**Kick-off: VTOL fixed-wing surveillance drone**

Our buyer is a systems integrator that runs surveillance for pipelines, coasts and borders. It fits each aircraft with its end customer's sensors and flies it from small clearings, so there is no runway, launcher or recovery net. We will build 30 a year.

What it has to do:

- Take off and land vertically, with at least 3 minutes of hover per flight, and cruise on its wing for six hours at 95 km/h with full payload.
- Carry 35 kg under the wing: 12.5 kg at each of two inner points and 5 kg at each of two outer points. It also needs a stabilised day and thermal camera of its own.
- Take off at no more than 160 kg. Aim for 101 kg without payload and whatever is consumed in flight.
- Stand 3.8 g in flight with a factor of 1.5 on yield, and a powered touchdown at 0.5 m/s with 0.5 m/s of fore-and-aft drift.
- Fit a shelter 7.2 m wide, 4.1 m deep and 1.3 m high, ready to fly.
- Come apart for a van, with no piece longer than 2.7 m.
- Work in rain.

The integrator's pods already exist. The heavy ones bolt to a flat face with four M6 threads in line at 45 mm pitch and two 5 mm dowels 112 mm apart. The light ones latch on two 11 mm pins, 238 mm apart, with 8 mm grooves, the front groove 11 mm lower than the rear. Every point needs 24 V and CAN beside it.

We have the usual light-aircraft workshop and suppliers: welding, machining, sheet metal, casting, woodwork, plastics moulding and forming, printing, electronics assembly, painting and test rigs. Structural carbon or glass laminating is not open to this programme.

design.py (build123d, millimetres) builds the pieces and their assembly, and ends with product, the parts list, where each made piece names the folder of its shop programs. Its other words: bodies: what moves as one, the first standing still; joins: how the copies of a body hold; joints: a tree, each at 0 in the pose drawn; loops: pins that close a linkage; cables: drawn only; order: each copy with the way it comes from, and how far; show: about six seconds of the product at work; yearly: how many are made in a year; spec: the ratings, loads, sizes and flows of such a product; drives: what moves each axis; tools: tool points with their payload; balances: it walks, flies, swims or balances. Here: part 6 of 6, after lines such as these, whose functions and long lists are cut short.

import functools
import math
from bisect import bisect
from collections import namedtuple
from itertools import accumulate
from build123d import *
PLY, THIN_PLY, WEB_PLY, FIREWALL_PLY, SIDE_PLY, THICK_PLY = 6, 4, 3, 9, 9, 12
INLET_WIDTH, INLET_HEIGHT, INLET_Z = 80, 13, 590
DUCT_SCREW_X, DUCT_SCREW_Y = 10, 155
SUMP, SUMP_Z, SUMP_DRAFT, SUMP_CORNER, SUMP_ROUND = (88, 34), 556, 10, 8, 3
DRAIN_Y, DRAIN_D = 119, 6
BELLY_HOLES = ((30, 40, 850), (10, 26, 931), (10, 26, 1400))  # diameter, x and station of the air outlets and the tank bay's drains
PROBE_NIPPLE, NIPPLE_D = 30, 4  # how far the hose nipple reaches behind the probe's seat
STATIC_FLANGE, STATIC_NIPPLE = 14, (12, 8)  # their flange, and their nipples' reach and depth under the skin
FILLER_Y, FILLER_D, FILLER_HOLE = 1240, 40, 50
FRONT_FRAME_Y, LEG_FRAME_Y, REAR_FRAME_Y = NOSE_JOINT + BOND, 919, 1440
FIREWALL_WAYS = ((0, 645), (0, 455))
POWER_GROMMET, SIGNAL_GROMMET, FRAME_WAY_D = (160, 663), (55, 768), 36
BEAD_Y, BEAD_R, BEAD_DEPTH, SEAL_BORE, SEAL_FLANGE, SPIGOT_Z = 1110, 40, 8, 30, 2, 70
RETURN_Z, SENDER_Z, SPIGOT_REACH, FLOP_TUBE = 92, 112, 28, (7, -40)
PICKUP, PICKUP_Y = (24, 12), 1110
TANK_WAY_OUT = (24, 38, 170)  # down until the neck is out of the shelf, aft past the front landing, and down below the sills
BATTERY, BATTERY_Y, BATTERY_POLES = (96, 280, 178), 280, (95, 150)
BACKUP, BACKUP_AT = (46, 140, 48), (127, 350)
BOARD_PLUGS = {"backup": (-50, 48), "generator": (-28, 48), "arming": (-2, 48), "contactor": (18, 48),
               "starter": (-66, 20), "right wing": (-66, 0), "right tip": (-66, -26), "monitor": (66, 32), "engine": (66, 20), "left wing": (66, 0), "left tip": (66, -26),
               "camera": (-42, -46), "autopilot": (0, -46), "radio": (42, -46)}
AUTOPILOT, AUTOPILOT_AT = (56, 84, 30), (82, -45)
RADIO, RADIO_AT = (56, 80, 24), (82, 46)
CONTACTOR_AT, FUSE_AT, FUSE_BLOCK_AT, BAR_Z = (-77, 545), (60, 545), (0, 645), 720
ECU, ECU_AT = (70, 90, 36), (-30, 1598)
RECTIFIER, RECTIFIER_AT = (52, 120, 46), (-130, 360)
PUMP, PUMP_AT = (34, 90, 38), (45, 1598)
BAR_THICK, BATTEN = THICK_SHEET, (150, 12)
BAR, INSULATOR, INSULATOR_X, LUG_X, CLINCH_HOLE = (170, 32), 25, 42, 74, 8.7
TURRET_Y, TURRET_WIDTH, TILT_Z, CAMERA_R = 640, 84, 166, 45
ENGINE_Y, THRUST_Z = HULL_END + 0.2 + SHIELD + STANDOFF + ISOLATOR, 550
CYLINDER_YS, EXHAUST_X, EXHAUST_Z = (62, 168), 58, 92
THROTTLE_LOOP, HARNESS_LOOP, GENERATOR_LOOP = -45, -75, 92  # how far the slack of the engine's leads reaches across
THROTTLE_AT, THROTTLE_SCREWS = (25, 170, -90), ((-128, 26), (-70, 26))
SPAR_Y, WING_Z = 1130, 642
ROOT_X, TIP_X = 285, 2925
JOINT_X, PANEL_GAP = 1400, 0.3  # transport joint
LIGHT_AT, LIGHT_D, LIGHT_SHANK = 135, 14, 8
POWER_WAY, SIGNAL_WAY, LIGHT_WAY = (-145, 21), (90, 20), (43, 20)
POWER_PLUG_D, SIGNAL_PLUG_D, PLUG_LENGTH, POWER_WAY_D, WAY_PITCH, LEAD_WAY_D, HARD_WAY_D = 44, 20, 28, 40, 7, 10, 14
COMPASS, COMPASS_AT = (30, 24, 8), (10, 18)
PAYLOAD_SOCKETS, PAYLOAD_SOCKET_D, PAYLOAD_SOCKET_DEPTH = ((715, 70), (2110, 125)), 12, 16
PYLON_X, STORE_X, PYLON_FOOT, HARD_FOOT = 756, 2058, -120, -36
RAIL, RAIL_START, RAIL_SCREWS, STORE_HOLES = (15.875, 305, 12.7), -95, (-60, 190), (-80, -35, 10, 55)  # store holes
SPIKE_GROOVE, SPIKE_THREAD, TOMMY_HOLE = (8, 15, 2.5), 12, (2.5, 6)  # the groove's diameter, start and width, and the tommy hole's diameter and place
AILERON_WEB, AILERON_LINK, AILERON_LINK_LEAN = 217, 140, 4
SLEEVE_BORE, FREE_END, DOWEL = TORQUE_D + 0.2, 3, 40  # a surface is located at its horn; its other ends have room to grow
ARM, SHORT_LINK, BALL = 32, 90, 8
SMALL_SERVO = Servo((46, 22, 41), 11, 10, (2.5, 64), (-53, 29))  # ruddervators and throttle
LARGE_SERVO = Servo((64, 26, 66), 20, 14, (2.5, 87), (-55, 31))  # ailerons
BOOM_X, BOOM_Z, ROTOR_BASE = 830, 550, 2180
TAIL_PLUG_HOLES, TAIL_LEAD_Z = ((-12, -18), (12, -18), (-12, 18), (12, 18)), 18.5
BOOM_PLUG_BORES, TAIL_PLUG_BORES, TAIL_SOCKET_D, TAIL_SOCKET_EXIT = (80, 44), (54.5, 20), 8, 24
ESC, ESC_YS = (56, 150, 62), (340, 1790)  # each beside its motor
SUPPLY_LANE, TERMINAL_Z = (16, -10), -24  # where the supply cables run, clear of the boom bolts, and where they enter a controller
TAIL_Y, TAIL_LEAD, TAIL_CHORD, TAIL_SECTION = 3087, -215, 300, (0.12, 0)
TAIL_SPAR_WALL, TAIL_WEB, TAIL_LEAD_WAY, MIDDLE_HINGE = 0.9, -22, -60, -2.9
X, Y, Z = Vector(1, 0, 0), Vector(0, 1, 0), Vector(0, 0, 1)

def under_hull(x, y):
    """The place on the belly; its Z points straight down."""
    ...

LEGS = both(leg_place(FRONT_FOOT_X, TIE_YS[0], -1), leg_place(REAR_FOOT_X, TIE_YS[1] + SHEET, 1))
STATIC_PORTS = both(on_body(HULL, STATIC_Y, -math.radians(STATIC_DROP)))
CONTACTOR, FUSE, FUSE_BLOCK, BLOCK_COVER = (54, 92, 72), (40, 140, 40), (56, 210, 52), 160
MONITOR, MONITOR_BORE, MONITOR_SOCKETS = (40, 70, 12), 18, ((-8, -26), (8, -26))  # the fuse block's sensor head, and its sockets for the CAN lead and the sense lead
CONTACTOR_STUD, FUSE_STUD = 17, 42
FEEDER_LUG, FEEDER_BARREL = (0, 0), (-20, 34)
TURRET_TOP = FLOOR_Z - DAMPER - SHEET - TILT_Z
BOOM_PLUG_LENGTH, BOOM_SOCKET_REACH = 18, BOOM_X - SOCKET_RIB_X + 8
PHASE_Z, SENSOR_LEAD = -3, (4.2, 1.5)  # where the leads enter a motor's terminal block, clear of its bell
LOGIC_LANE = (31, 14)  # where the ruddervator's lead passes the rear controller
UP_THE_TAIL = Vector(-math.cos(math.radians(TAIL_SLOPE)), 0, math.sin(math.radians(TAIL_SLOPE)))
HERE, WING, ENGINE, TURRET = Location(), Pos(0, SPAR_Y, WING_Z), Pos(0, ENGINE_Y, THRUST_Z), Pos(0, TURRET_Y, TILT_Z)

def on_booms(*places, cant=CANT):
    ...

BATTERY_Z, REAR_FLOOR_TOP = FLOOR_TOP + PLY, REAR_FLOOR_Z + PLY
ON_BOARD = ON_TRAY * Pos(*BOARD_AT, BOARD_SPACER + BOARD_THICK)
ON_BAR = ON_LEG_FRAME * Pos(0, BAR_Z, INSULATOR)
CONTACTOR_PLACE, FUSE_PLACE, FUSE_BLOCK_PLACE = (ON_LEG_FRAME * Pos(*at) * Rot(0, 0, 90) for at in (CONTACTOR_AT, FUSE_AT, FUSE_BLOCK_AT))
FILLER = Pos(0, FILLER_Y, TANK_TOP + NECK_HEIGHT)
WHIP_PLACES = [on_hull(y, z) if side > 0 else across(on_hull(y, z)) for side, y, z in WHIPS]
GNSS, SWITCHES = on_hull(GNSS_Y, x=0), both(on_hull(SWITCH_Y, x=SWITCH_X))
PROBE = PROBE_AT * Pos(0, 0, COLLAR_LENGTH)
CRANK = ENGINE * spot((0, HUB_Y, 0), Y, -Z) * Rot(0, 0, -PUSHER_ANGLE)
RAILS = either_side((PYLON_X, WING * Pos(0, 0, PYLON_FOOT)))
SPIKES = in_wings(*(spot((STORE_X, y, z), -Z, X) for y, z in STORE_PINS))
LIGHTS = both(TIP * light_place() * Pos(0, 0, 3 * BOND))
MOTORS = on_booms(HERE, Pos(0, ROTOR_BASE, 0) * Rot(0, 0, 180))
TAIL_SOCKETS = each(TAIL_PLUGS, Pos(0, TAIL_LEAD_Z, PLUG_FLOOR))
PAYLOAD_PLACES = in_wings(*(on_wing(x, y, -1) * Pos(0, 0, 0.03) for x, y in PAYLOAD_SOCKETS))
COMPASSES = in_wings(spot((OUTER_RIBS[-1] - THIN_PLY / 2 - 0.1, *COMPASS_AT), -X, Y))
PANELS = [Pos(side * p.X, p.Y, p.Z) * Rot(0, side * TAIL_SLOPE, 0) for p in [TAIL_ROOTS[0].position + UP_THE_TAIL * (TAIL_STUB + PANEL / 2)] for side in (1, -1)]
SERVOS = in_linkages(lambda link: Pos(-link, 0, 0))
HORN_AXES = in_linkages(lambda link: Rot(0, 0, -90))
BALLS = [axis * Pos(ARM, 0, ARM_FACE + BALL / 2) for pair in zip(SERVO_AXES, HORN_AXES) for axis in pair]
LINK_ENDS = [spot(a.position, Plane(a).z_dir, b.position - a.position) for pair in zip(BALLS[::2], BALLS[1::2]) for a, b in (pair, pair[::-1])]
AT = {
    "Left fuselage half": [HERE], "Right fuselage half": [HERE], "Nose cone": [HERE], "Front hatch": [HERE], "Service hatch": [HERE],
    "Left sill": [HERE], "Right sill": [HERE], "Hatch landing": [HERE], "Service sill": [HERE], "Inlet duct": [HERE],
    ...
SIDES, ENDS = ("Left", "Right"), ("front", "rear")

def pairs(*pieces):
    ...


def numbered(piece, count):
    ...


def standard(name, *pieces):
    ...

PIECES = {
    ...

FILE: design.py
    **standard("ISO7089 M4", "Leg washer"),
    **standard(f"ISO2338 4x{DOWEL}", "Aileron dowel", "Ruddervator dowel"),
    **standard(f"ROD M4x{AILERON_LINK - 24}", "Long pushrod"),
    **standard(f"ROD M4x{SHORT_LINK - 24}", "Short pushrod"),
}


# ---------------------------------------------------------------- bodies, joints and drives

def copies(piece, k=0, n=1):
    """The k-th of n equal shares of a piece's copies; a name in lower case is a left and a right piece."""
    names = [f"{name}-{i + 1}" for name in ([piece] if piece in AT else pairs(piece)) for i in range(len(AT[name]))]
    return names[k * len(names) // n:(k + 1) * len(names) // n] or names


def shares(k, n, *pieces):
    return [name for piece in pieces for name in copies(piece, k, n)]


def hinge(name, on, place, axis, limits=None):
    return {"name": name, "type": "hinge", "on": on, "moves": name, "at": list(place.position), "axis": list(axis), **({"range": limits} if limits else {})}


def drive(joint, fixed, moving, rated, peak, speed):
    return {"joint": joint, "by": [fixed, moving], "rated": rated, "peak": peak, "speed": speed}


LIFT = (("front left rotor", "Clockwise rotor-1", -1), ("rear left rotor", "Anticlockwise rotor-1", 1),
        ("front right rotor", "Anticlockwise rotor-2", 1), ("rear right rotor", "Clockwise rotor-2", -1))
AILERON_PIECES = ("Inner aileron", "Middle aileron", "Outer aileron", "Aileron horn", "Aileron tube", "Aileron dowel", "Aileron set screw")
RUDDERVATOR_PIECES = ("Ruddervator", "Ruddervator horn", "Ruddervator tube", "Ruddervator dowel", "Ruddervator set screw")
CONTROLS = (*((f"{side.lower()} aileron", shares(k, 2, *AILERON_PIECES), [-28, 22]) for k, side in enumerate(SIDES)),
            *((f"{side.lower()} ruddervator", shares(k, 2, *RUDDERVATOR_PIECES), [-20, 28]) for k, side in enumerate(SIDES)), ("throttle", ["Throttle lever-1"], [-40, 40]))
SERVO_CASES, SERVO_ARMS = (shares(0, 1, f"Aileron servo {piece}", f"Servo {piece}") for piece in ("case", "arm"))

BODIES = {"airframe": ["Leg frame-1"], "pusher": shares(0, 1, "Crank hub", "Pusher", "Pusher plate", "Pusher screw"), "camera pan": ["Turret yoke-1"], "camera tilt": ["Camera-1"]}
JOINTS = [hinge("pusher", "airframe", CRANK, -Y), hinge("camera pan", "airframe", TURRET, Z), hinge("camera tilt", "camera pan", TURRET, -X, [-120, 20])]
DRIVES = [drive("pusher", "Engine-1", "Crank hub-1", 18, 21, 42000), drive("camera pan", "Turret base-1", "Turret yoke-1", 0.3, 0.6, 120),
          drive("camera tilt", "Turret yoke-1", "Camera-1", 0.2, 0.4, 120)]
LOOPS = []
for k, (name, rotor, hand) in enumerate(LIFT):
    BODIES[name] = [rotor, *shares(k, 4, "Motor bell", "Rotor spacer", "Rotor plate", "Rotor screw")]
    JOINTS.append(hinge(name, "airframe", MOTORS[k], Plane(MOTORS[k]).z_dir * hand))
    DRIVES.append(drive(name, f"Motor stator-{k + 1}", f"Motor bell-{k + 1}", 22, 33, 26100))
for k, (name, pieces, limits) in enumerate(CONTROLS):
    axis = Plane(SERVOS[k]).z_dir * math.copysign(1, Plane(SERVOS[k]).z_dir.X)
    BODIES[f"{name} servo"] = [SERVO_ARMS[k], *shares(2 * k, 10, "Rod end ball", "Ball screw")]
    BODIES[f"{name} link"] = [shares(0, 1, "Long pushrod", "Short pushrod")[k], *shares(k, 5, "Rod end", "Pushrod nut")]
    BODIES[name] = [*pieces, *shares(2 * k + 1, 10, "Rod end ball", "Ball screw")]
    JOINTS += [hinge(f"{name} servo", "airframe", SERVOS[k], axis, limits), hinge(f"{name} link", f"{name} servo", BALLS[2 * k], axis), hinge(name, "airframe", HORN_AXES[k], axis)]
    LOOPS.append({"between": [f"{name} link", name], "at": list(BALLS[2 * k + 1].position), "axis": list(axis)})
    DRIVES.append(drive(f"{name} servo", SERVO_CASES[k], SERVO_ARMS[k], *((5, 8, 150) if "aileron" in name else (1.5, 3, 240))))


# ---------------------------------------------------------------- joins

def joined(how, piece, *others):
    """Joins a piece, or a list of copies, to each of the others, copy by copy."""
    named = lambda item: copies(item) if isinstance(item, str) else item
    joins = []
    for other in others:
        a, b = named(piece), named(other)
        n = max(len(a), len(b))
        joins += [[a[i * len(a) // n], b[i * len(b) // n], how] for i in range(n)]
    return joins


FRAMES = ("Front frame", "Leg frame", "Rear frame", "Firewall")
INNER_PANEL_RIBS = (*numbered("Inner rib", 5), "Socket rib", "Root doubler", "Pylon rib", "Boom rib")
OUTER_PANEL_RIBS = (*numbered("Hinge rib", 4), *numbered("Outer rib", 3), "Store rib")
JOINS = [
    *joined("glue", "fuselage half", *FRAMES, "Floor", "Front keel strip", "Rear keel strip", "Spine strip", "sill", "Hatch landing", "Service sill", "upper fairing", "lower fairing"),
    *joined("glue", "fuselage half", "Middle keel strip", "tank sill", "Front tank landing", "Rear tank landing"),
    *joined("glue", "Tank hatch", "Front tank cradle", "Rear tank cradle"),
    *(join for k, piece in enumerate(("tank sill", "Front tank landing", "Rear tank landing")) for join in joined("glue", copies("Tank hatch nut", k, 3), piece)),
    *joined("glue", "Front leg doubler", "Leg frame", "fuselage half"), *joined("glue", "Rear leg doubler", "Rear frame", "fuselage half"),
    *joined("glue", "Nose cone", "Nose ring", "Inlet duct", "Tee static port", "Elbow static port"),
    *joined("glue", "Front frame", "Nose ring", "Floor", "Keel beam"),
    *joined("glue", "Leg frame", "Floor", "Keel beam", "Shelf", "Side frame", "Front leg tie", "Switchgear nut", "Tank bumper", "Middle keel strip"),
    *joined("glue", "Rear frame", "Shelf", "Side frame", "Rear floor", "Rear leg tie", "Rear keel strip"),
    *joined("glue", "Cradle trim", ["Front tank cradle-1", "Rear tank cradle-1"]),
    *joined("glue", "Hatch seal", "sill", "Hatch landing", "Front frame"),
    *joined("glue", "Rear floor", "Firewall", copies("Floor nut")[2:]),
    *joined("glue", "Floor", "Keel beam", "Battery tray", copies("Floor nut")[:2]),
    *joined("glue", "Battery tray", "Battery stop"),
    *joined("glue", "Left fuselage half", "Right fuselage half"),
    *joined("glue", "Shelf", "Side frame", "Tank pad"),
    *joined("glue", "Front hatch", "Hatch arch"),
    *joined("glue", "Side frame", "Joiner", "Cross tube"),
    *joined("glue", "Foot", copies("Leg")[::2], "Sole"),
    *joined("press", "Ferrule", copies("Leg")[1::2]),
    *joined("press", "Filler seal", "Fuel filler", "Fuel tank"),
    *joined("press", "Filler collar", "Fuel filler"),
    *joined("rests", "Fuel pickup", "Fuel tank"),
    *joined("press", "Lug nut", "Bus bar"),
    *joined("weld", "Cooling hood", "Front baffle", "Rear baffle"),
    *joined("glue", copies("Sill nut")[:4], "sill"), *joined("glue", copies("Sill nut")[4:], "Service sill"), *joined("glue", "Duct nut", "Inlet duct"),
    # The inserts are melted into their bosses
    *joined("press", "Pod insert", "Pod frame"), *joined("press", "Tail root insert", "tail root"),
    *joined("clamp", "Streamer", "Pitot probe"),
    # The straps close on themselves with hook and loop, and open by hand
    *joined("tie", "Battery strap", "Floor"), *joined("tie", "Backup strap", "Floor", "Backup battery"), *joined("tie", "Tank strap", "Fuel tank"),

    *joined("glue", "upper fairing", "lower fairing", "Fairing rib"), *joined("glue", "lower fairing", "Fairing rib"),
    *joined("glue", "Root rib", "Joiner", "Cross tube", "Power socket", "Root signal socket"),
    *joined("glue", "Cross tube", copies("Lock pin")[::2]),

    *joined("glue", "Inner spar", *INNER_PANEL_RIBS, "Joiner collar", "Spar collar"),
    *joined("glue", "Inner rear spar", *INNER_PANEL_RIBS, "Lock collar"),
    *joined("glue", "Inner rib 1", "Power plug", copies("Signal plug")[::2]),
    *joined("glue", "Inner rib 5", "Signal socket"),
    *joined("glue", "Inner rib 1", "Root doubler"),
    *joined("glue", "Socket rib", "Boom power socket"),
    *(join for skin_name in ("inner upper skin", "inner lower skin") for join in joined("glue", skin_name, *INNER_PANEL_RIBS[:-2], "inner nose strip", "Trailing strip")),
    *joined("glue", "inner upper skin", "inner lower skin", "Inner upper stringer"),
    *joined("glue", "inner lower skin", "Inner lower stringer", copies("Payload socket")[::2]),
    *(join for name in ("Inner upper stringer", "Inner lower stringer") for join in joined("glue", name, "Inner rib 2", "Socket rib", "Inner rib 3", "Inner rib 4")),
    *joined("glue", "Pylon fairing", "Pylon rib"),
    *joined("glue", "Outer spar", *numbered("Hinge rib", 3), *numbered("Outer rib", 2), "Store rib"),
    *joined("glue", "Outer rear spar", *numbered("Hinge rib", 3), *numbered("Outer rib", 2), "Store rib", copies("Lock pin")[1::2]),
    *joined("glue", "Tip spar", "Outer rib 2", "Outer rib 3", "Hinge rib 3", "Hinge rib 4", "Tip rib"),
    *joined("glue", "Hinge rib 1", copies("Signal plug")[1::2]),
    *joined("glue", "Aileron web", *numbered("Outer rib", 3)),
    *(join for skin_name in ("outer upper skin", "outer lower skin") for join in joined("glue", skin_name, *OUTER_PANEL_RIBS[:-1], "Aileron web", "outer nose strip")),
    *joined("glue", "outer upper skin", "outer lower skin", "Outer upper stringer"),
    *joined("glue", "outer lower skin", "Outer lower stringer", "Short stringer", copies("Payload socket")[1::2]),
    *(join for name in ("Outer upper stringer", "Outer lower stringer") for join in joined("glue", name, *numbered("Outer rib", 3), "Hinge rib 2", "Hinge rib 3")),
    *joined("glue", copies("Short stringer")[::2], "Outer rib 1"), *joined("glue", copies("Short stringer")[1::2], "Outer rib 2", "Hinge rib 3"),
    *joined("glue", "Outer rib 3", "Compass"),
    *joined("glue", [name for k in (0, 1) for name in copies("Vent", k, 2)[:3]], "inner upper skin"),
    *joined("glue", [name for k in (0, 1) for name in copies("Vent", k, 2)[3:]], "outer upper skin"),
    *joined("glue", "outer lower skin", "Wing ledge"), *joined("glue", "Inner tail skin", "Tail ledge"),
    *joined("glue", "Tip rib", "Hinge rib 4"),
    *(join for web in ("Front tip web", "Rear tip web") for join in joined("glue", web, "Outer rib 3", "Hinge rib 4", "Tip rib")),
    *(join for half in ("upper", "lower") for join in joined("glue", f"{half} tip skin", "Tip rib", "Front tip web", "Rear tip web", "Tip bow", f"outer {half} skin")),
    *joined("glue", "upper tip skin", "lower tip skin"), *joined("glue", "Tip bow", ["Red light-1", "Green light-1"]),
    *joined("press", "Aileron bush", [name for k in (0, 1) for name in shares(k, 2, *numbered("Hinge rib", 4))]),
    *joined("glue", "Middle aileron", "Aileron horn", "Aileron dowel"),
    *joined("glue", "Inner aileron", copies("Aileron dowel")[::2]),
    *joined("glue", "Outer aileron", copies("Aileron dowel")[1::2]),

    *joined("glue", "boom", "Front saddle", "Saddle", "Saddle pad", "Controller pad", "Boom fairing", "Boom liner"),
    *joined("glue", "Front saddle", "Boom power plug"),
    *joined("glue", "Speed controller", [name for k in (0, 1) for name in shares(k, 2, "Front air baffle", "Rear air baffle")]),
    *joined("crimp", "Rivet nut", [name for k in (0, 1) for name in shares(k, 2, "boom", "boom", "Tail boom") * 2]),
    *joined("glue", "Tail boom", "Tail liner"), *joined("glue", "Tail plug", "Tail socket"),
    *joined("glue", "tail root", "Tail boom", "Tail spar", "Tail rear spar"),
    *joined("glue", "Tail elbow", "Tail spar", "Tail rear spar", "Bridge spar", "Bridge rear spar"),
    *(join for piece in ("Tail spar", "Tail rear spar", "Outer tail skin", "Inner tail skin") for join in joined("glue", piece, "Tail end rib", "Tail servo rib")),
    *(join for piece in ("Tail web", "Tail nose strip") for join in joined("glue", piece, "Outer tail skin", "Inner tail skin")),
    *joined("glue", "Outer tail skin", "Inner tail skin"),
    *joined("press", "Tail bush", [name for k in (0, 1) for name in (copies("Tail end rib", k, 2)[0], f"Tail servo rib-{k + 1}", copies("Tail end rib", k, 2)[1])]),
    *joined("glue", "Long cable bush", "Store rib"),
    *joined("glue", "Cable bush", [name for k in (0, 1) for name in (*shares(k, 2, *numbered("Hinge rib", 4)[1:], "Tail servo rib"), f"Tail end rib-{k + 2}")]),
    *joined("glue", "Ruddervator", "Ruddervator dowel"),
    *joined("glue", "Ruddervator horn", copies("Ruddervator")[1::2]),
    *joined("glue", "Bridge rib", "Bridge spar", "Bridge rear spar", ["Bridge skin-1"], ["Bridge skin-2"]),
    *joined("glue", "Bridge skin", "Bridge nose strip", "Bridge trailing strip"), *joined("glue", ["Bridge skin-1"], ["Bridge skin-2"]),
]


# ---------------------------------------------------------------- order of assembly

def steps(rows, k=0, n=1):
    """Rows of (what, way, travel) for the k-th of n like groups.

    what is a piece, a (piece, slice), a list of a unit's pieces, or an @group. way is a direction, which the right side mirrors,
    or 1 or -1 along the copy's own Z, or a function of the copy's plane, or "wound".
    """
    result = []
    for what, way, travel in rows:
        piece, pick = what if isinstance(what, tuple) else (what, slice(None))
        if piece[0] == "@":
            batches = [[piece]]
        elif isinstance(piece, list):
            batches = [list(batch) for batch in zip(*(copies(part, k, n)[pick] for part in piece))]
        else:
            batches = [[name] for name in copies(piece, k, n)[pick]]
        merged = {}
        for batch in batches:
            if isinstance(way, int) or callable(way):
                name, number = batch[0].rsplit("-", 1)
                plane = Plane(AT[name][int(number) - 1])
                toward = way(plane) if callable(way) else plane.z_dir * way
            else:
                toward = way if way == "wound" or k < n / 2 else Vector(-way.X, way.Y, way.Z)
            merged.setdefault(way if way == "wound" else tuple(round(v, 5) for v in toward), []).extend(batch)
        result += [{"put": names, "in_place": "wound"} if toward == "wound" else {"put": names, "from": list(toward), "travel": travel} for toward, names in merged.items()]
    return result


def group(name, rows, k=0, n=1):
    first, *rest = steps(rows, k, n)
    return {"group": name, "steps": [{"put": first["put"]}, *rest]}


def screws(*pieces):
    return [(piece, 1, 50) for piece in pieces]


FIRST, SECOND, LAST, EVEN, ODD = slice(0, 1), slice(1, 2), slice(-1, None), slice(0, None, 2), slice(1, None, 2)


def link(k):
    """The pushrod with its ball links, for the k-th servo."""
    ends = [{"put": shares(e, 10, *pieces), "from": list(-Plane(LINK_ENDS[e]).x_dir), "travel": 20}
            for e in (2 * k, 2 * k + 1) for pieces in (["Pushrod nut"], ["Rod end", "Rod end ball"])]
    return {"group": f"link {k + 1}", "steps": [{"put": [shares(0, 1, "Long pushrod", "Short pushrod")[k]]}, *ends]}


def leg(k):
    """The front legs' screws come in by the front hatch, the rear legs' by the service hatch."""
    down, inboard = list(-Plane(LEGS[k]).z_dir), math.copysign(30, -LEGS[k].position.X)
    path = [[0, 37, 0], [inboard, 0, 0], [0, 0, 400]] if k % 2 else [[0, -200, 0], [0, 0, 450]]
    return [{"put": [f"Leg-{k + 1}"], "from": down, "travel": 130}, *({"put": [f"{piece}-{k + 1}"], "path": path} for piece in ("Leg washer", "Leg screw")),
            {"put": [f"{('Foot', 'Ferrule')[k % 2]}-{k // 2 + 1}"], "from": down, "travel": 40}]


def socket_screws(k):
    return screws(*((piece, slice(4 * k, 4 * k + 4)) for piece in ("Socket washer", "Socket screw")))


def servo(k):
    return [{"put": [SERVO_CASES[k], SERVO_ARMS[k]], "from": list(Plane(SERVOS[k]).z_dir), "travel": 75 if k < 2 else 50}, *steps(screws("Servo screw"), k, 5)]


def hook_up(k):
    return [link(k), {"put": [f"@link {k + 1}"], "from": list(Plane(SERVOS[k]).z_dir), "travel": 20}, *steps([("Ball screw", 1, 15)], k, 5)]


def extended(made_group, *more):
    return {**made_group, "steps": made_group["steps"] + [step for part in more for step in part]}


def stringers(*pieces):
    return [(piece, lambda plane: -plane.y_dir, 25) for piece in pieces]


def wing_side(k):
    side = SIDES[k].lower()
    on = lambda *rows: steps(rows, k, 2)
    inner = group(f"{side} inner panel", [
        ("Inner spar", X, 0), (("Joiner collar", SECOND), -X, 610), (("Joiner collar", FIRST), -X, 40), (("Spar collar", FIRST), X, 360), (("Spar collar", SECOND), X, 40),
        ("Inner rib 1", -X, 20), ("Inner rear spar", -X, 1150), ("Root doubler", X, 1130), (("Lock collar", FIRST), X, 1100), ("Power plug", X, 60), (("Signal plug", FIRST), X, 60),
        *((piece, X, 900) for piece in ("Inner rib 2", "Pylon rib", "Socket rib", "Boom power socket", "Boom rib", "Inner rib 3", "Inner rib 4")), (("Lock collar", SECOND), X, 80), ("Inner rib 5", X, 20),
        ("Signal socket", -X, 60), *stringers("Inner upper stringer", "Inner lower stringer"), (f"@{side} inner skin", -Z, 170), ("inner upper skin", Z, 120), (("Vent", slice(0, 3)), 1, 10),
        ("Pylon fairing", -Z, 120), ("Store rail", -Z, 20), *screws("Rail bolt")], k, 2)
    aileron = group(f"{side} aileron", [("Middle aileron", 1, 0), ("Aileron horn", -X, 10), (("Aileron dowel", FIRST), -1, 35), (("Aileron dowel", SECOND), 1, 35),
                                        ("Inner aileron", -1, 25), ("Outer aileron", 1, 25)], k, 2)
    outer = extended(group(f"{side} outer panel", [
        ("Outer spar", X, 0), ("Hinge rib 1", -X, 370), (("Signal plug", SECOND), X, 60),
        ("Outer rib 1", X, 800), ("Hinge rib 2", X, 500)], k, 2), servo(k),
        on(*((rib, X, 450) for rib in ("Store rib", "Outer rib 2", "Hinge rib 3")), ("Outer rear spar", X, 1100), ("Tip spar", X, 260), ("Outer rib 3", X, 300), ("Compass", 1, 20), ("Hinge rib 4", X, 60),
           ("Tip rib", X, 20), ("Front tip web", X, 260), ("Rear tip web", X, 260), (("Lock pin", SECOND), -X, 50), ("Aileron web", Y, 50), ("Aileron bush", 1, 10), (("Cable bush", slice(0, 3)), -1, 8),
           ("Long cable bush", -1, 15),
           *stringers("Outer upper stringer", "Outer lower stringer", "Short stringer"), (f"@{side} outer skin", -Z, 100), ("outer upper skin", Z, 100), (("Vent", slice(3, 5)), 1, 10)),
        on((f"@{side} aileron", Y, 60), ("Aileron tube", -1, 1540), ("Aileron set screw", 1, 30)), hook_up(k),
        on(("servo cover", -Z, 10), ("Wing cover screw", 1, 15), (f"@{side} tip skin", -Z, 80), ("upper tip skin", Z, 80), (("Red light", "Green light")[k], 1, 20),
           *screws("Store spike")))
    return [group(f"{side} root rib", [("Root rib", X, 0), ("Power socket", -X, 40), ("Root signal socket", -X, 40)], k, 2),
            group(f"{side} fairing", [("lower fairing", Z, 0), ("Fairing rib", Z, 40), ("upper fairing", Z, 100)], k, 2),
            *on((f"@{side} fairing", X, 850), (f"@{side} root rib", X, 650)),
            group(f"{side} tip skin", [("lower tip skin", Z, 0), ("Tip bow", Z, 30)], k, 2),
            group(f"{side} inner skin", [("inner lower skin", Z, 0), ("inner nose strip", Z, 40), ("Trailing strip", Z, 30), (("Payload socket", FIRST), 1, 25)], k, 2), inner, aileron,
            group(f"{side} outer skin", [("outer lower skin", Z, 0), ("outer nose strip", Z, 40), ("Wing ledge", -1, 10), (("Payload socket", SECOND), 1, 25)], k, 2), outer,
            *on((f"@{side} inner panel", X, 650), (f"@{side} outer panel", X, 400), *screws("Lock screw"))]


def boom_side(k):
    side = SIDES[k].lower()
    heads_of = [group(f"{side} {end} head", [((f"{end.capitalize()} cradle", slice(k, k + 1)), Z, 0)]) for end in ENDS]
    heads_of = [extended(head, steps([("Boom plug", 1, 20), *screws("Plug screw"), (["Motor stator", "Motor bell"], -1, 100), *screws("Motor screw")], 2 * k + e, 4),
                         steps([("Tail plug", 1, 20), *screws("Tail plug screw", "Tail socket", "Tail lead plug")] if e else
                               [("Pod frame", -Y, 150), *screws("Pod frame screw"), ("Pod insert", 1, 10)], k, 2)) for e, head in enumerate(heads_of)]
    controllers = [group(f"{side} {end} controller", [(("Speed controller", pick), 1, 0), (f"{end.capitalize()} air baffle", -Y, 90)], k, 2) for end, pick in zip(ENDS, (FIRST, SECOND))]
    # The controllers are wired on the bench. Their leads come out by the front saddle's hole, where they go into the plug.
    boom = group(f"{side} boom", [("boom", Y, 0), ("Saddle pad", -Y, 1320), (("Controller pad", SECOND), Y, 370), (("Controller pad", FIRST), -Y, 320), ("Boom liner", -1, 55),
                                  (f"@{side} rear controller", Y, 410), (f"@{side} front controller", -Y, 360), *screws("Controller screw"), ("Front saddle", Z, 30), ("Saddle", Z, 30),
                                  ("Boom power plug", Z, 30), ("Boom fairing", Z, 70), *((("Rivet nut", slice(n, None, 3)), 1, 15) for n in (0, 1)),
                                  (f"@{side} front head", -Y, 70), (f"@{side} rear head", Y, 70), *screws("Boom screw")], k, 2)
    return [*heads_of, *controllers, boom, *steps([(f"@{side} boom", -Z, 100), ("Boom bolt", 1, 130)], k, 2)]


def tail_side(k):
    side, plane = SIDES[k].lower(), Plane(PANELS[0])
    on = lambda *rows: steps(rows, k, 2)
    surface = group(f"{side} ruddervator", [(("Ruddervator", SECOND), 1, 0), ("Ruddervator horn", -1, 10), ("Ruddervator dowel", -1, 35), (("Ruddervator", FIRST), -1, 25)], k, 2)
    inner_skin = group(f"{side} tail skin", [("Inner tail skin", Z, 0), ("Tail nose strip", 1, 25), ("Tail ledge", -1, 10)], k, 2)
    return [surface, inner_skin, extended(group(f"{side} tail panel", [("Tail spar", 1, 0), ("Tail servo rib", 1, 380)], k, 2), servo(2 + k),
                              on(("Tail rear spar", 1, 400), (("Tail end rib", FIRST), -1, 60), (("Tail end rib", SECOND), 1, 60), ("Tail web", Y, 50), ("Tail bush", 1, 10),
                                 (("Cable bush", slice(3, 5)), -1, 8), (f"@{side} tail skin", -plane.z_dir, 60), ("Outer tail skin", plane.z_dir, 40),
                                 (f"@{side} ruddervator", Y, 50), ("Ruddervator tube", -UP_THE_TAIL, 650), ("Ruddervator set screw", 1, 20)),
                              hook_up(2 + k), on(("Tail servo cover", -plane.z_dir, 10), ("Tail cover screw", 1, 15)))]


TAIL_GROUP = extended(
    group("tail", [("Bridge spar", X, 0), (("Bridge rib", SECOND), X, 280), ("Bridge rear spar", X, 300), (("Bridge rib", FIRST), -X, 60), (("Bridge rib", LAST), X, 60),
                   (("Bridge skin", SECOND), 1, 40), ("Bridge nose strip", Z, 40), ("Bridge trailing strip", Z, 40), (("Bridge skin", FIRST), 1, 40)]),
    *(steps([("Tail elbow", X, 60), (f"@{side.lower()} tail panel", -UP_THE_TAIL, 60), ("tail root", -UP_THE_TAIL, 60), ("Tail boom", -Y, 180), ("Tail liner", -1, 55),
             ("Tail root insert", 1, 25), ("Tail root screw", 1, 35),
             (("Rivet nut", slice(2, None, 3)), 1, 15)], k, 2) for k, side in enumerate(SIDES)))

ORDER = [
    {"put": ["Leg frame-1"]},
    *steps([("Front leg doubler", Y, 10), ("Front leg tie", -Y, 10), (("Leg socket", EVEN), -Y, 20), *socket_screws(0), *socket_screws(2), ("Switchgear nut", 1, 10), ("Contactor", 1, 20), ("Main fuse", 1, 20), ("Fuse block", 1, 20),
            *screws("Switchgear screw", "Insulator", "Insulator screw"), ("Frame grommet", Y, 20), ("Tank bumper", Y, 20)]),
    group("bus bar", [("Bus bar", 1, 0), ("Lug nut", 1, 10), ("Feeder lug", 1, 20), (("Lug screw", LAST), 1, 20)]),
    *steps([("@bus bar", -Y, 30), *screws("Bar nut")]),
    group("floor", [("Floor", Z, 0), ("Keel beam", -Z, 20), ("Battery tray", Z, 20), ("Battery stop", Z, 20), (("Floor nut", slice(0, 2)), 1, 10), ("Rectifier", Z, 20), *screws(("Floor screw", slice(0, 2))),
                    ("Tray damper", Z, 20), ("Turret damper", -Z, 20), *screws("Damper screw"), ("Camera plate", -Z, 20), *screws("Plate screw"),
                    (["Turret base", "Turret yoke", "Camera"], -Z, 100), *screws("Turret screw"), ("Backup battery", Z, 20), ("Backup strap", "wound", 0)]),
    group("tray", [("Avionics tray", Z, 0), ("Autopilot", Z, 20), ("Radio", Z, 20), *screws("Unit screw"), ("Board spacer", Z, 20), *screws("Spacer screw"), ("Power board", Z, 20), *screws("Board screw")]),
    group("shelf", [("Shelf", Z, 0), ("Tank pad", -Z, 20)]),
    group("rear frame", [("Rear frame", Y, 0), ("Rear leg doubler", -Y, 10), ("Rear leg tie", Y, 10), (("Leg socket", ODD), Y, 20), *socket_screws(1), *socket_screws(3)]),
    group("rear floor", [("Rear floor", Z, 0), (("Floor nut", slice(2, 6)), 1, 10), ("Fuel pump", Z, 20), ("Engine controller", Z, 20), *screws(("Floor screw", slice(2, 6)))]),
    group("firewall", [("Firewall", Y, 0), ("Fire shield", Y, 20), ("Grommet", Y, 20), ("Engine standoff", Y, 20), ("Isolator", Y, 20), *screws("Firewall washer", "Firewall bolt")]),
    *steps([("@floor", -Y, 100), ("Front frame", -Y, 150), ("@tray", Z, 50), *screws("Tray screw"), ("@shelf", Y, 20), ("Side frame", Y, 20),
            ("@rear frame", Y, 20), ("@rear floor", Y, 20), ("@firewall", Y, 20), ("Rear keel strip", -Z, 150)]),
    {"put": ["Middle keel strip-1"], "path": [[0, 0, -8], [0, 40, 0], [0, 0, -150]]},
    # The joiner and the cross tube are centred in a jig and bonded while the frames are still open.
    *steps([("Joiner", X, 1150), ("Cross tube", X, 550), (("Lock pin", EVEN), 1, 50)]),
    group("left half", [("Left fuselage half", X, 0), ("Front keel strip", Z, 30), ("Spine strip", -Z, 30), ("Hatch landing", -Z, 30), ("Service sill", -Z, 30), ("Left sill", -X, 30),
                        (("Sill nut", slice(0, 2)), 1, 10), (("Sill nut", slice(4, 8)), 1, 10),
                        ("Front tank landing", Z, 30), ("Rear tank landing", Z, 30), ("Left tank sill", -X, 30), (("Tank hatch nut", slice(0, 4)), 1, 10), (("Tank hatch nut", slice(8, None)), 1, 10),
                        *screws(("Whip antenna", FIRST), ("Antenna nut", FIRST), "Satellite antenna", "Arming key", ("Panel nut", slice(0, 2)))]),
    group("right half", [("Right fuselage half", X, 0), ("Right sill", X, 30), (("Sill nut", slice(2, 4)), 1, 10), ("Right tank sill", X, 30), (("Tank hatch nut", slice(4, 8)), 1, 10),
                         *screws(("Whip antenna", slice(1, 3)), ("Antenna nut", slice(1, 3)), "Ignition switch", ("Panel nut", LAST))]),
    group("duct", [("Inlet duct", Y, 0), ("Duct nut", 1, 10)]),
    group("nose", [("Nose cone", Y, 0), ("Tee static port", -1, 10), ("Elbow static port", -1, 10), ("@duct", Y, 200), ("Nose ring", Y, 20),
                   *screws("Duct screw", "Probe collar", "Pitot probe", "Probe nut", "Streamer")]),
    group("hatch", [("Front hatch", Z, 0), ("Hatch arch", -Z, 220)]),
    *steps([("@left half", X, 1100), ("@right half", -X, 900), ("@nose", -Y, 170)]),
    *leg(0), *leg(1), *leg(2), *leg(3),
    *steps([("Sole", -Z, 10)]),
    group("hood", [("Cooling hood", Z, 0), ("Front baffle", -Y, 220), ("Rear baffle", Y, 220)]),
    extended(group("engine", [(["Engine", "Crank hub", "Throttle lever"], Y, 0), ("Throttle bracket", X, 30), *screws("Bracket screw")]), servo(4), hook_up(4),
             steps([("Silencer", 1, 20), *screws("Silencer screw"), ("@hood", Z, 150), *screws("Hood screw")])),
    *steps([("@engine", Y, 70), ("Engine bolt", 1, 20)]),
    *wing_side(0), *wing_side(1),
    # The root sockets' cables are pushed forward through the grommets, and connected by the front hatch.
    *({"put": [name], "path": [[0, -220, 0], [0, 0, 200]]} for name in (*copies("Wing lug"), *copies("Lug screw")[:-1])),
    *boom_side(0), *boom_side(1), *tail_side(0), *tail_side(1), TAIL_GROUP,
    *steps([("@tail", Y, 70), *screws("Tail boom screw"), *((f"Left {end} pod", lambda plane: plane.x_dir, 100) for end in ENDS), *((f"Right {end} pod", lambda plane: -plane.x_dir, 100) for end in ENDS),
            ("Pod screw", 1, 15), ("Pod nose screw", 1, 15), ("Rotor spacer", -1, 30), ("Clockwise rotor", -1, 30), ("Anticlockwise rotor", -1, 30), ("Rotor plate", -1, 10), *screws("Rotor screw"),
            ("Pusher", Y, 40), ("Pusher plate", Y, 10), *screws("Pusher screw")]),
    # The tank goes into the finished aircraft as it stands on its legs, and comes out the same way.
    group("tank", [("Fuel tank", Z, 0), ("Filler seal", Z, 12)]),
    {"put": ["@tank"], "path": [[0, 0, -TANK_WAY_OUT[0]], [0, TANK_WAY_OUT[1], 0], [0, 0, -TANK_WAY_OUT[2]], [TIP_X + 600, 0, 0]]},
    *steps([("Tank strap", "wound", 0)]),
    group("filler", [("Fuel filler", Z, 0), ("Filler collar", Z, 20)]),
    {"put": ["Fuel pickup-1"], "path": [[0, 0, 100], [0, FILLER_Y - PICKUP_Y, 0], [0, 0, 450]]},
    {"put": ["@filler"], "path": [[0, 0, 60], [0, -5, 0], [0, 0, 90], [0, 5, 0], [0, 0, 370]]},
    group("tank hatch", [("Tank hatch", Z, 0), ("Front tank cradle", Z, 200), ("Rear tank cradle", Z, 200), ("Cradle trim", Z, 170)]),
    *steps([("@tank hatch", -Z, 220), ("Tank hatch screw", 1, 15)]),
    *({"put": [pack], "path": [[0, 0, PLY + 1], [0, 140, 0], [0, 0, 420]]} for pack in copies("Lift battery")),
    *steps([("Battery strap", "wound", 0), ("Hatch seal", Z, 280), ("@hatch", Z, 260), ("Service hatch", Z, 100), ("Hatch screw", 1, 15)]),
]


# ---------------------------------------------------------------- cables

def cable(d, colour, *corners):
    """Straight runs between corners, with bends of a little over three diameters."""
    points = [Vector(corner) for corner in corners]
    ways = [(b - a).normalized() for a, b in zip(points, points[1:])]
    through = [(points[0], ways[0])]
    for point, before, after in zip(points[1:], ways, ways[1:]):
        reach = max(3.3 * d * math.tan(math.radians(before.get_angle(after)) / 2), d)
        through += [(point - before * reach, before), (point + after * reach, after)]
    through.append((points[-1], ways[-1]))
    return {"d": d, "finish": f"{colour} plastic", "through": [["airframe", [round(v, 2) for v in point], [round(v, 4) for v in way]] for point, way in through]}


def where(place, x=0, y=0, z=0):
    return (place * Pos(x, y, z)).position


def from_board(plug_name, z):
    start = where(ON_BOARD, *BOARD_PLUGS[plug_name])
    return start, Vector(start.X, start.Y, z)


def into(place, depth, lead=40):
    """The last two corners of a cable that comes to a fitting from inside."""
    return where(place, z=-depth - lead), where(place, z=-depth)


def socket_of(piece, size, end, dx=0, lead=40):
    """A cased unit's socket, and the corner before it."""
    return [where(AT[piece][0], dx, end * (size[1] / 2 + 4 + out), 14) for out in (0, lead)]


def in_frame_way(way, side, dx, dz, *stations):
    """Corners on a line through one of the leg frame's grommets."""
    return [(side * way[0] + dx, y, way[1] + dz) for y in stations]


def feeder_cables(k):
    """From the fuse block, the return bar and the board to a root socket, and on through the inner wing."""
    s, side = 1 - 2 * k, SIDES[k].lower()
    way_y, way_z = SPAR_Y + POWER_WAY[0], WING_Z + POWER_WAY[1]
    to_root = lambda out, dz: [*in_frame_way(POWER_GROMMET, s, s * out, dz, way_y - out), (s * (ROOT_X - PLUG_LENGTH), way_y - out, way_z + dz)]
    in_wing = lambda dy, dz: [(s * x, way_y + dy, way_z + dz) for x in (ROOT_X + PLUG_LENGTH, BOOM_X - BOOM_SOCKET_REACH)]
    cables = [cable(5, "grey", *from_board(f"{side} wing", way_z), *in_frame_way(POWER_GROMMET, s, 0, 0, 815), *to_root(0, 0)), cable(5, "grey", *in_wing(0, 0))]
    for out in (-WAY_PITCH, WAY_PITCH):
        lug, fuse_y = where(ON_BAR, s * (LUG_X + 30), out, BAR_THICK + 5.7), LEG_FRAME_Y - 38 - out
        cables += [cable(9, "black", lug, lug + X * s * (21 + out / 2), *in_frame_way(POWER_GROMMET, s, s * out, WAY_PITCH, lug.Y), *to_root(out, WAY_PITCH)),
                   cable(9, "red", (s * BLOCK_COVER / 2, fuse_y, way_z - WAY_PITCH), *in_frame_way(POWER_GROMMET, s, s * out, -WAY_PITCH, fuse_y), *to_root(out, -WAY_PITCH)),
                   cable(9, "black", *in_wing(out, WAY_PITCH)), cable(9, "red", *in_wing(out, -WAY_PITCH))]
    return cables


def boom_cables(k):
    """From the boom's plug to the controllers and the tail, and from the controllers to the motors."""
    axis, plug_foot = on_booms(HERE)[k], where(AT["Boom power plug"][k], z=-BOOM_PLUG_LENGTH)
    along = lambda x, z, *stations: [where(axis, x, y, z) for y in stations]
    down = lambda dx, dy, z, to=900: [plug_foot + Vector(dx, dy, 0), *(Vector(plug_foot.X + dx, y, BOOM_Z + z) for y in (plug_foot.Y + dy, to))]
    (front_end, front_inlet), (rear_inlet, rear_end) = ((y - ESC[1] / 2, y + ESC[1] / 2) for y in ESC_YS)
    lane_x, lane_z = SUPPLY_LANE
    cables = [cable(4, "grey", *down(-15, 0, 16), *along(0, -14, front_inlet + 25, front_inlet)), cable(4, "grey", *down(-12, 14, 16, 1450), *along(0, -14, rear_inlet - 25, rear_inlet))]
    for way, colour in ((1, "red"), (-1, "black")):
        for dy, to, inlet in ((-1, 900, front_inlet), (1, 1450, rear_inlet)):
            cables += [cable(9, colour, plug_foot + Vector(way, dy) * WAY_PITCH, *down(way * lane_x, dy * WAY_PITCH, lane_z, to)[1:], *along(way * lane_x, TERMINAL_Z, inlet - dy * 25, inlet))]
    # Three phases and the sensor lead
    for d, colour, x, z in ((8, "blue", -8.3, PHASE_Z), (8, "yellow", 0, PHASE_Z), (8, "orange", 8.3, PHASE_Z), (3, "grey", *SENSOR_LEAD)):
        for way, outlet, motor in ((-1, front_end, 0), (1, rear_end, ROTOR_BASE)):
            cables += [cable(d, colour, *along(x, TERMINAL_Z + z - PHASE_Z, outlet, outlet + way * 25), *along(x, z, motor - way * 130, motor - way * 60))]
    return [*cables, cable(4, "grey", *down(12, 14, 16, 1450), *along(*LOGIC_LANE, rear_inlet - 25, rear_end + 25), *along(0, TAIL_LEAD_Z, 2000), where(TAIL_SOCKETS[k], z=-TAIL_SOCKET_EXIT)),
            # The ruddervator's lead snakes in the tail boom, so that the tail draws off far enough to unplug it.
            cable(4, "grey", where(TAIL_SOCKETS[k], z=40), *along(0, TAIL_LEAD_Z, 2330), *along(0, 0, 2410), *(where(axis, 24 * (-1) ** n, 2440 + 45 * n) for n in range(11)),
                  *along(0, 0, 2930, TAIL_Y + TAIL_LEAD_WAY), where(SERVOS[2 + k], SHORT_LINK + TAIL_LEAD_WAY, 0, -25), where(SERVOS[2 + k], SMALL_SERVO.axis, 0, -25))]


def wing_cables(k):
    """From the board to the aileron servo, the payload sockets, the compass and the light."""
    s, side = 1 - 2 * k, SIDES[k].lower()
    along = lambda way, dy, dz, *stations: [Vector(s * x, SPAR_Y + way[0] + dy, WING_Z + way[1] + dz) for x in stations]
    signal_y, root, joint = SPAR_Y + SIGNAL_WAY[0], ROOT_X + PLUG_LENGTH, JOINT_X + PLUG_LENGTH
    inner_payload, outer_payload = (into(place, PAYLOAD_SOCKET_DEPTH, 20) for place in PAYLOAD_PLACES[2 * k:2 * k + 2])
    outboard = lambda dy, dz, end: [*along(SIGNAL_WAY, dy - 6.5, dz, joint, 1480), *along(LIGHT_WAY, dy, dz, 1600, end)]
    return [
        cable(5, "grey", *from_board(f"{side} tip", 715), *in_frame_way(SIGNAL_GROMMET, s, s * 8, 7, 860, 960), (s * 75, 1060, 715), (s * 75, signal_y, 715), *along(SIGNAL_WAY, 0, 0, 75, ROOT_X - PLUG_LENGTH)),
        cable(5, "grey", *along(SIGNAL_WAY, 0, 0, root, JOINT_X - PLUG_LENGTH)),
        cable(3, "grey", *along(SIGNAL_WAY, -6, 0, root, 600), *inner_payload),
        cable(4, "grey", *along(SIGNAL_WAY, 0, 0, joint, 1750), *into(SERVOS[k] * Pos(-12, 0), LARGE_SERVO.case[2], 60)),
        cable(3, "grey", *outboard(1.8, 0, STORE_X + 22), *outer_payload),
        cable(3, "grey", *outboard(-0.9, -1.6, 2580), where(COMPASSES[k], z=COMPASS[2] + 30), where(COMPASSES[k], z=COMPASS[2])),
        cable(3, "grey", *outboard(-0.9, 1.6, TIP_X + 30), where(LIGHTS[k], 10, 0, -34), where(LIGHTS[k], 1, 0, -LIGHT_SHANK))]


POLE_X, POLE_Y, (LINK_Z, FEEDER_Z) = BATTERY[0] / 2, BATTERY_Y + BATTERY[1] / 2 + 12, (BATTERY_Z + z for z in BATTERY_POLES)
BACKUP_POLES = [where(AT["Backup battery"][0], x, BACKUP[1] / 2, 30) for x in (-10, 10)]
FUSE_STUDS = [where(FUSE_PLACE, 0, way * FUSE_STUD, FUSE[2]) for way in (-1, 1)]
CONTACTOR_STUDS = [where(CONTACTOR_PLACE, way * CONTACTOR_STUD, 0, CONTACTOR[2]) for way in (-1, 1)]
MINUS_LUG, BLOCK_INLET = where(AT["Feeder lug"][0], FEEDER_BARREL[0], 0, FEEDER_BARREL[1]), where(FUSE_BLOCK_PLACE, z=FUSE_BLOCK[2])
MONITOR_CAN, MONITOR_SENSE = (where(FUSE_BLOCK_PLACE, *point, FUSE_BLOCK[2] + MONITOR[2]) for point in MONITOR_SOCKETS)
SENSE_LUG = where(AT["Feeder lug"][0], 7.5, 0, 2)
AUTOPILOT_TOP, RADIO_TOP = where(AT["Autopilot"][0], z=AUTOPILOT[2]), where(AT["Radio"][0], z=RADIO[2])
UPPER_WAY, LOWER_WAY = (z for _, z in FIREWALL_WAYS)
SPIGOT, RETURN, SENDER = (where(FILLER, 0, SPIGOT_REACH, z) for z in (SPIGOT_Z, RETURN_Z, SENDER_Z))
PUMP_Z, PUMP_TOP, ECU_TOP = REAR_FLOOR_TOP + PUMP[2] - PUMP[0] / 2, Vector(*PUMP_AT, REAR_FLOOR_TOP + PUMP[2]), Vector(*ECU_AT, REAR_FLOOR_TOP + ECU[2])
STUB, PICKUP_TOP = where(FILLER, 0, -FLOP_TUBE[0], FLOP_TUBE[1]), where(AT["Fuel pickup"][0], z=PICKUP[1])


def loop(start, end, y=798):
    """A link between two terminals on the leg frame."""
    return start, Vector(start.X, y, start.Z), Vector(end.X, y, end.Z), end


def static_nipple(k, way):
    """The front (-1) or rear (1) nipple of the left (0) or right (1) static port, and the corner beyond it."""
    reach, depth = STATIC_NIPPLE
    return [where(STATIC_PORTS[k], way * (reach + out), 0, -depth) for out in (0, 15)]


# Lift rail: two 12S packs in series, 89 V and 101 V when full, 400 A in hover and 750 A briefly. 70 mm2 feeders run through the 500 A fuse and the contactor to the fuse block;
#   the bus bar is the return. All of these stand ahead of the leg frame; only unbroken cables cross the tank's bay.
#   The fuse block's monitor gives the flight controller the packs' current, voltage and spent charge. Its sense lead goes to the return, and it has a 1 A outlet and a stub of the engine's CAN line.
#   Each lift motor: its own 200 A fuse and 120 V 200 A speed controller, fed by a pair of 25 mm2 cables through the plugs at the wing's root and at the boom, with three 16 mm2 phase leads
#   and a lead for the Hall and index sensors. Its command is a pulse line of its own. In cruise the controller holds the rotor along the boom.
# Avionics rail: the engine's generator and rectifier, 24 V 25 A, with the 6S backup pack behind diodes. Each inlet has an XT60 plug and a 30 A fuse; the master switch and a fuse for each outlet follow.
#   The backup pack also cranks the engine, 45 A through its own 60 A fuse, the rectifier's starter stage and three 6 mm2 cores; the starter lead commands it.
#   Wing outlets, 5 A: the controllers' logic and fans, and the ruddervator servo. Tip outlets, 5 A: the aileron servo, the compass and the light, with 2 A apart for the payload sockets.
#   Each servo has its own driver, encoder and pulse line. An aileron servo draws 2.5 A at its peak, a ruddervator or throttle servo 1.5 A.
#   Engine outlet, 7 A: the engine controller, which drives ignition, injectors, fuel pump, shut-off valve and throttle servo, and reads the crank pickup, head probes and fuel level.
#   Camera outlet, 3 A: the turret, with its own pan and tilt drivers and encoders. Radio outlet, 3 A. Video and the turret's commands go by Ethernet between turret and radio.
#   Engine and starter, the two compasses, and the payload sockets have a CAN line each, with 120 ohms at both ends. No two sockets that differ in their pins take the same plug.
# 5 V rail: a converter on the power board, 2 A, for the flight controller, which reads the satellite antenna and the hoses of the pitot probe and the static ports, and has a serial lead to the radio.
# Stops: the arming key has three positions: off, avionics and servos on, and lift rail armed by the contactor's coil. The ignition switch stops the engine. No axis has a brake.
# Leads are drawn without the plugs at their ends and the ties along them
CABLES = [
    cable(14, "red", (POLE_X, POLE_Y, LINK_Z), (POLE_X, POLE_Y + 60, LINK_Z), (-POLE_X, POLE_Y + 60, LINK_Z), (-POLE_X, POLE_Y, LINK_Z)),
    cable(14, "red", (POLE_X, POLE_Y, FEEDER_Z), (POLE_X, 690, FEEDER_Z), FUSE_STUDS[0] - Y * 80, FUSE_STUDS[0]),
    cable(14, "red", *loop(FUSE_STUDS[1], CONTACTOR_STUDS[0])),
    cable(14, "red", *loop(CONTACTOR_STUDS[1], BLOCK_INLET)),
    cable(14, "black", (-POLE_X, POLE_Y, FEEDER_Z), (-POLE_X, 570, FEEDER_Z), MINUS_LUG - Y * 100, MINUS_LUG),
    *(lead for k in (0, 1) for lead in (*feeder_cables(k), *boom_cables(k), *wing_cables(k))),
    cable(8, "red", *from_board("backup", 484), (-92, 590, 484), (115, 590, 484), BACKUP_POLES[1] + Y * 90, BACKUP_POLES[1]),
    cable(8, "red", *from_board("generator", 502), (-70, 690, 502), (RECTIFIER_AT[0] + 5, 600, 502), *socket_of("Rectifier", RECTIFIER, 1, 0, 80)[::-1]),

    cable(8, "red", BACKUP_POLES[0], BACKUP_POLES[0] + Y * 165, *socket_of("Rectifier", RECTIFIER, 1, 12, 161)[::-1]),
    cable(4, "grey", *from_board("starter", 462), (-125, 690, 462), (-108, 500, 462), (RECTIFIER_AT[0], 280, 440), *socket_of("Rectifier", RECTIFIER, -1, 0, 16)[::-1]),
    cable(5, "grey", *from_board("engine", 690), *in_frame_way(SIGNAL_GROMMET, 1, -7, -8, 860, 960), (48, 1400, 740), (ECU_AT[0], 1491, 720), *socket_of("Engine controller", ECU, -1, 0, 58)[::-1]),
    cable(3, "grey", *from_board("contactor", 470), (CONTACTOR_AT[0], 885, 470), (CONTACTOR_AT[0], 885, CONTACTOR_AT[1] - CONTACTOR[0] / 2)),
    cable(4, "grey", *from_board("monitor", MONITOR_CAN.Z), MONITOR_CAN),
    cable(3, "black", *loop(MONITOR_SENSE, SENSE_LUG, 835)),
    cable(4, "grey", *from_board("arming", 760), *into(SWITCHES[0], 24, 25)),
    cable(3, "grey", *socket_of("Engine controller", ECU, -1, -14, 58), (ECU_AT[0] - 14, 1491, 720), (-44, 1100, 720), *in_frame_way(SIGNAL_GROMMET, -1, 10, 4, 960, 897), *into(SWITCHES[1], 24, 25)),
    cable(4, "grey", *from_board("camera", 437), (-4, TURRET_Y - 20, 437), (-4, TURRET_Y - 20, 386), (-3.5, TURRET_Y, 364), where(TURRET, -3.5, 0, TURRET_TOP)),
    cable(5, "blue", where(TURRET, 3, 0, TURRET_TOP), (3, TURRET_Y, 364), (4, TURRET_Y - 20, 386), (4, TURRET_Y - 20, 472), (45, 660, 472), RADIO_TOP + Vector(-20, 0, 50), RADIO_TOP + Vector(-20, 0, 0)),
    cable(7, "grey", *from_board("autopilot", 457), (0, 636, 457), AUTOPILOT_TOP + Z * 29, AUTOPILOT_TOP),
    cable(4, "grey", *from_board("radio", 443), (50, 680, 443), RADIO_TOP + Z * 21, RADIO_TOP),
    cable(3, "grey", *(AUTOPILOT_TOP + Vector(6, 34, z) for z in (0, 14)), *(RADIO_TOP + Vector(6, -33, z) for z in (20, 0))),
    cable(3, "black", *(AUTOPILOT_TOP + Vector(18, 25, z) for z in (0, 300)), *in_frame_way(SIGNAL_GROMMET, 1, 7, -8, 860, 945), *into(GNSS, 12, 35)),
    cable(3, "black", RADIO_TOP + Vector(18, -20, 0), RADIO_TOP + Vector(18, -20, 40), *into(WHIP_PLACES[0], 10, 30)),
    cable(3, "black", RADIO_TOP + Vector(0, 20, 0), RADIO_TOP + Vector(0, 20, 26), (-150, 770, 443), *into(WHIP_PLACES[1], 10, 30)),
    cable(3, "black", RADIO_TOP + Vector(0, 30, 0), RADIO_TOP + Vector(0, 30, 20), (-165, 780, 437), (-165, 400, 437), *into(WHIP_PLACES[2], 10, 25)),
    *(cable(5, "white", *start, (134, 300, 492 + dz), (134, 560, 500 + dz), (67, 620 + dz, 500 + dz), (67, 620 + dz, AUTOPILOT_TOP.Z))
      for dz, start in ((4, (*into(PROBE, PROBE_NIPPLE, 28)[::-1], (124, 135, 504))), (-4, static_nipple(0, 1)))),
    cable(5, "white", *static_nipple(0, -1), *static_nipple(1, -1)[::-1]),
    cable(DRAIN_D, "white", (0, DRAIN_Y, SUMP_Z), under_hull(0, DRAIN_Y).position),
    cable(6, "yellow", STUB, STUB - Z * 150, PICKUP_TOP + Z * 40, PICKUP_TOP),
    cable(8, "yellow", SPIGOT, SPIGOT + Y * 150, (PUMP_AT[0], 1496, 650), (PUMP_AT[0], 1496, PUMP_Z), (PUMP_AT[0], PUMP_AT[1] - PUMP[1] / 2 - 4, PUMP_Z)),
    cable(8, "yellow", (PUMP_AT[0], PUMP_AT[1] + PUMP[1] / 2 + 4, PUMP_Z), (PUMP_AT[0], 1682, PUMP_Z), (4, 1682, LOWER_WAY), (4, 1770, LOWER_WAY),
          where(ENGINE, 0, 45, -125), where(ENGINE, 0, THROTTLE_AT[1] - 24, -125)),
    cable(8, "yellow", PUMP_TOP - Y * 24, PUMP_TOP + Vector(0, -24, 110), RETURN + Y * 150, RETURN),
    cable(3, "grey", SENDER, SENDER + Y * 60, (-12, 1440, 738), ECU_TOP + Vector(18, -24, 150), ECU_TOP + Vector(18, -24, 0)),
    # Behind the firewall the throttle's lead, the engine's harness and the generator's lead each make a loop, so that the engine is free on its isolators. They are insulated for 180 C.
    cable(4, "grey", *socket_of("Engine controller", ECU, 1, 8, 35), (-6, 1682, LOWER_WAY), (-6, ENGINE_Y - 26, LOWER_WAY), (THROTTLE_LOOP, ENGINE_Y - 3, LOWER_WAY),
          where(SERVOS[4], -60, 0, -25), where(SERVOS[4], SMALL_SERVO.axis - SMALL_SERVO.case[0], 0, -25)),
    cable(8, "black", *socket_of("Engine controller", ECU, 1, -8, 42), (-6, 1689, UPPER_WAY), (-6, ENGINE_Y - 13, UPPER_WAY), (HARNESS_LOOP, ENGINE_Y - 13, UPPER_WAY),
          *((x, ENGINE_Y + CYLINDER_YS[0], UPPER_WAY) for x in (HARNESS_LOOP, -35.6))),
    cable(11, "orange", *socket_of("Rectifier", RECTIFIER, 1, -12, 40), (-150, 600, 540), (-130, 720, 600), *in_frame_way(SIGNAL_GROMMET, -1, 0, -6, 860, 960), (-56, 1100, 738), (-58, 1540, 738),
          (12, 1650, 680), (5, 1705, UPPER_WAY), (5, ENGINE_Y - 7, UPPER_WAY), (GENERATOR_LOOP, ENGINE_Y - 7, UPPER_WAY), *((x, ENGINE_Y - 19, THRUST_Z) for x in (GENERATOR_LOOP, 47.6))),
    cable(3, "grey", ECU_TOP, ECU_TOP + Z * 26, PUMP_TOP + Z * 24, PUMP_TOP),
]


def rotors(turns):
    return {name: 360 * turns for name, _, _ in LIFT}


def controls(roll, pitch, throttle):
    return dict(zip((f"{name} servo" for name, _, _ in CONTROLS), (roll, -roll, pitch, pitch, throttle)))


product = {
    "name": "VTOL fixed-wing surveillance drone",
    "yearly": 30,
    "pieces": PIECES,
    "bodies": BODIES,
    "joins": JOINS,
    "joints": JOINTS,
    "loops": LOOPS,
    "drives": DRIVES,
    "balances": True,
    "tools": [*({"on": rail, "at": list(where(place, z=-RAIL[2])), "payload_kg": 12.5} for rail, place in zip(copies("Store rail"), RAILS)),
              *({"on": spike, "at": list(where(place, z=SPIKE_GROOVE[1])), "payload_kg": 5} for spike, place in zip(copies("Store spike")[::2], SPIKES[::2]))],
    "cables": CABLES,
    "order": ORDER,
    "show": [{"move": {**controls(22, 28, -30), "pusher": 180}, "seconds": 0.8},
             {"move": {**controls(-22, -20, -30), "pusher": 540, **rotors(1)}, "seconds": 1},
             {"move": {**controls(0, 0, 0), "pusher": 1260, **rotors(5), "camera tilt": -30}, "seconds": 1.5, "steady": True},
             {"move": {**controls(10, 8, 40), "pusher": 2880, **rotors(7), "camera pan": 120, "camera tilt": -90}, "seconds": 1.3, "steady": True},
             {"move": {**controls(0, 0, 20), "pusher": 4680, "camera pan": -40, "camera tilt": -20}, "seconds": 1.4, "steady": True}],
    # Loads: each rotor's thrust at 1.5 times the hover, the pusher's static thrust, the net lift of each outer wing panel at 3.8 g, and a touchdown at 0.5 m/s on each front leg.
    "spec": {"size": [6520, None, 1170], "grams": 101000,
             "loads": [*({"on": motor, "newtons": 590, "way": [0, 0, 1]} for motor in copies("Motor stator")), {"on": "Engine-1", "newtons": 350, "way": [0, -1, 0]},
                       *({"on": rib, "newtons": 1060, "way": [0, 0, 1]} for rib in copies("Store rib")), *({"on": foot, "newtons": 1500, "way": [0, 0, 1]} for foot in copies("Foot"))],
             "flows": [{"of": "air", "in": [0, DUCT_SCREW_Y - 20, INLET_Z], "out": list(where(under_hull(*BELLY_HOLES[0][1:]), z=-6)), "bore": 10}]},
}
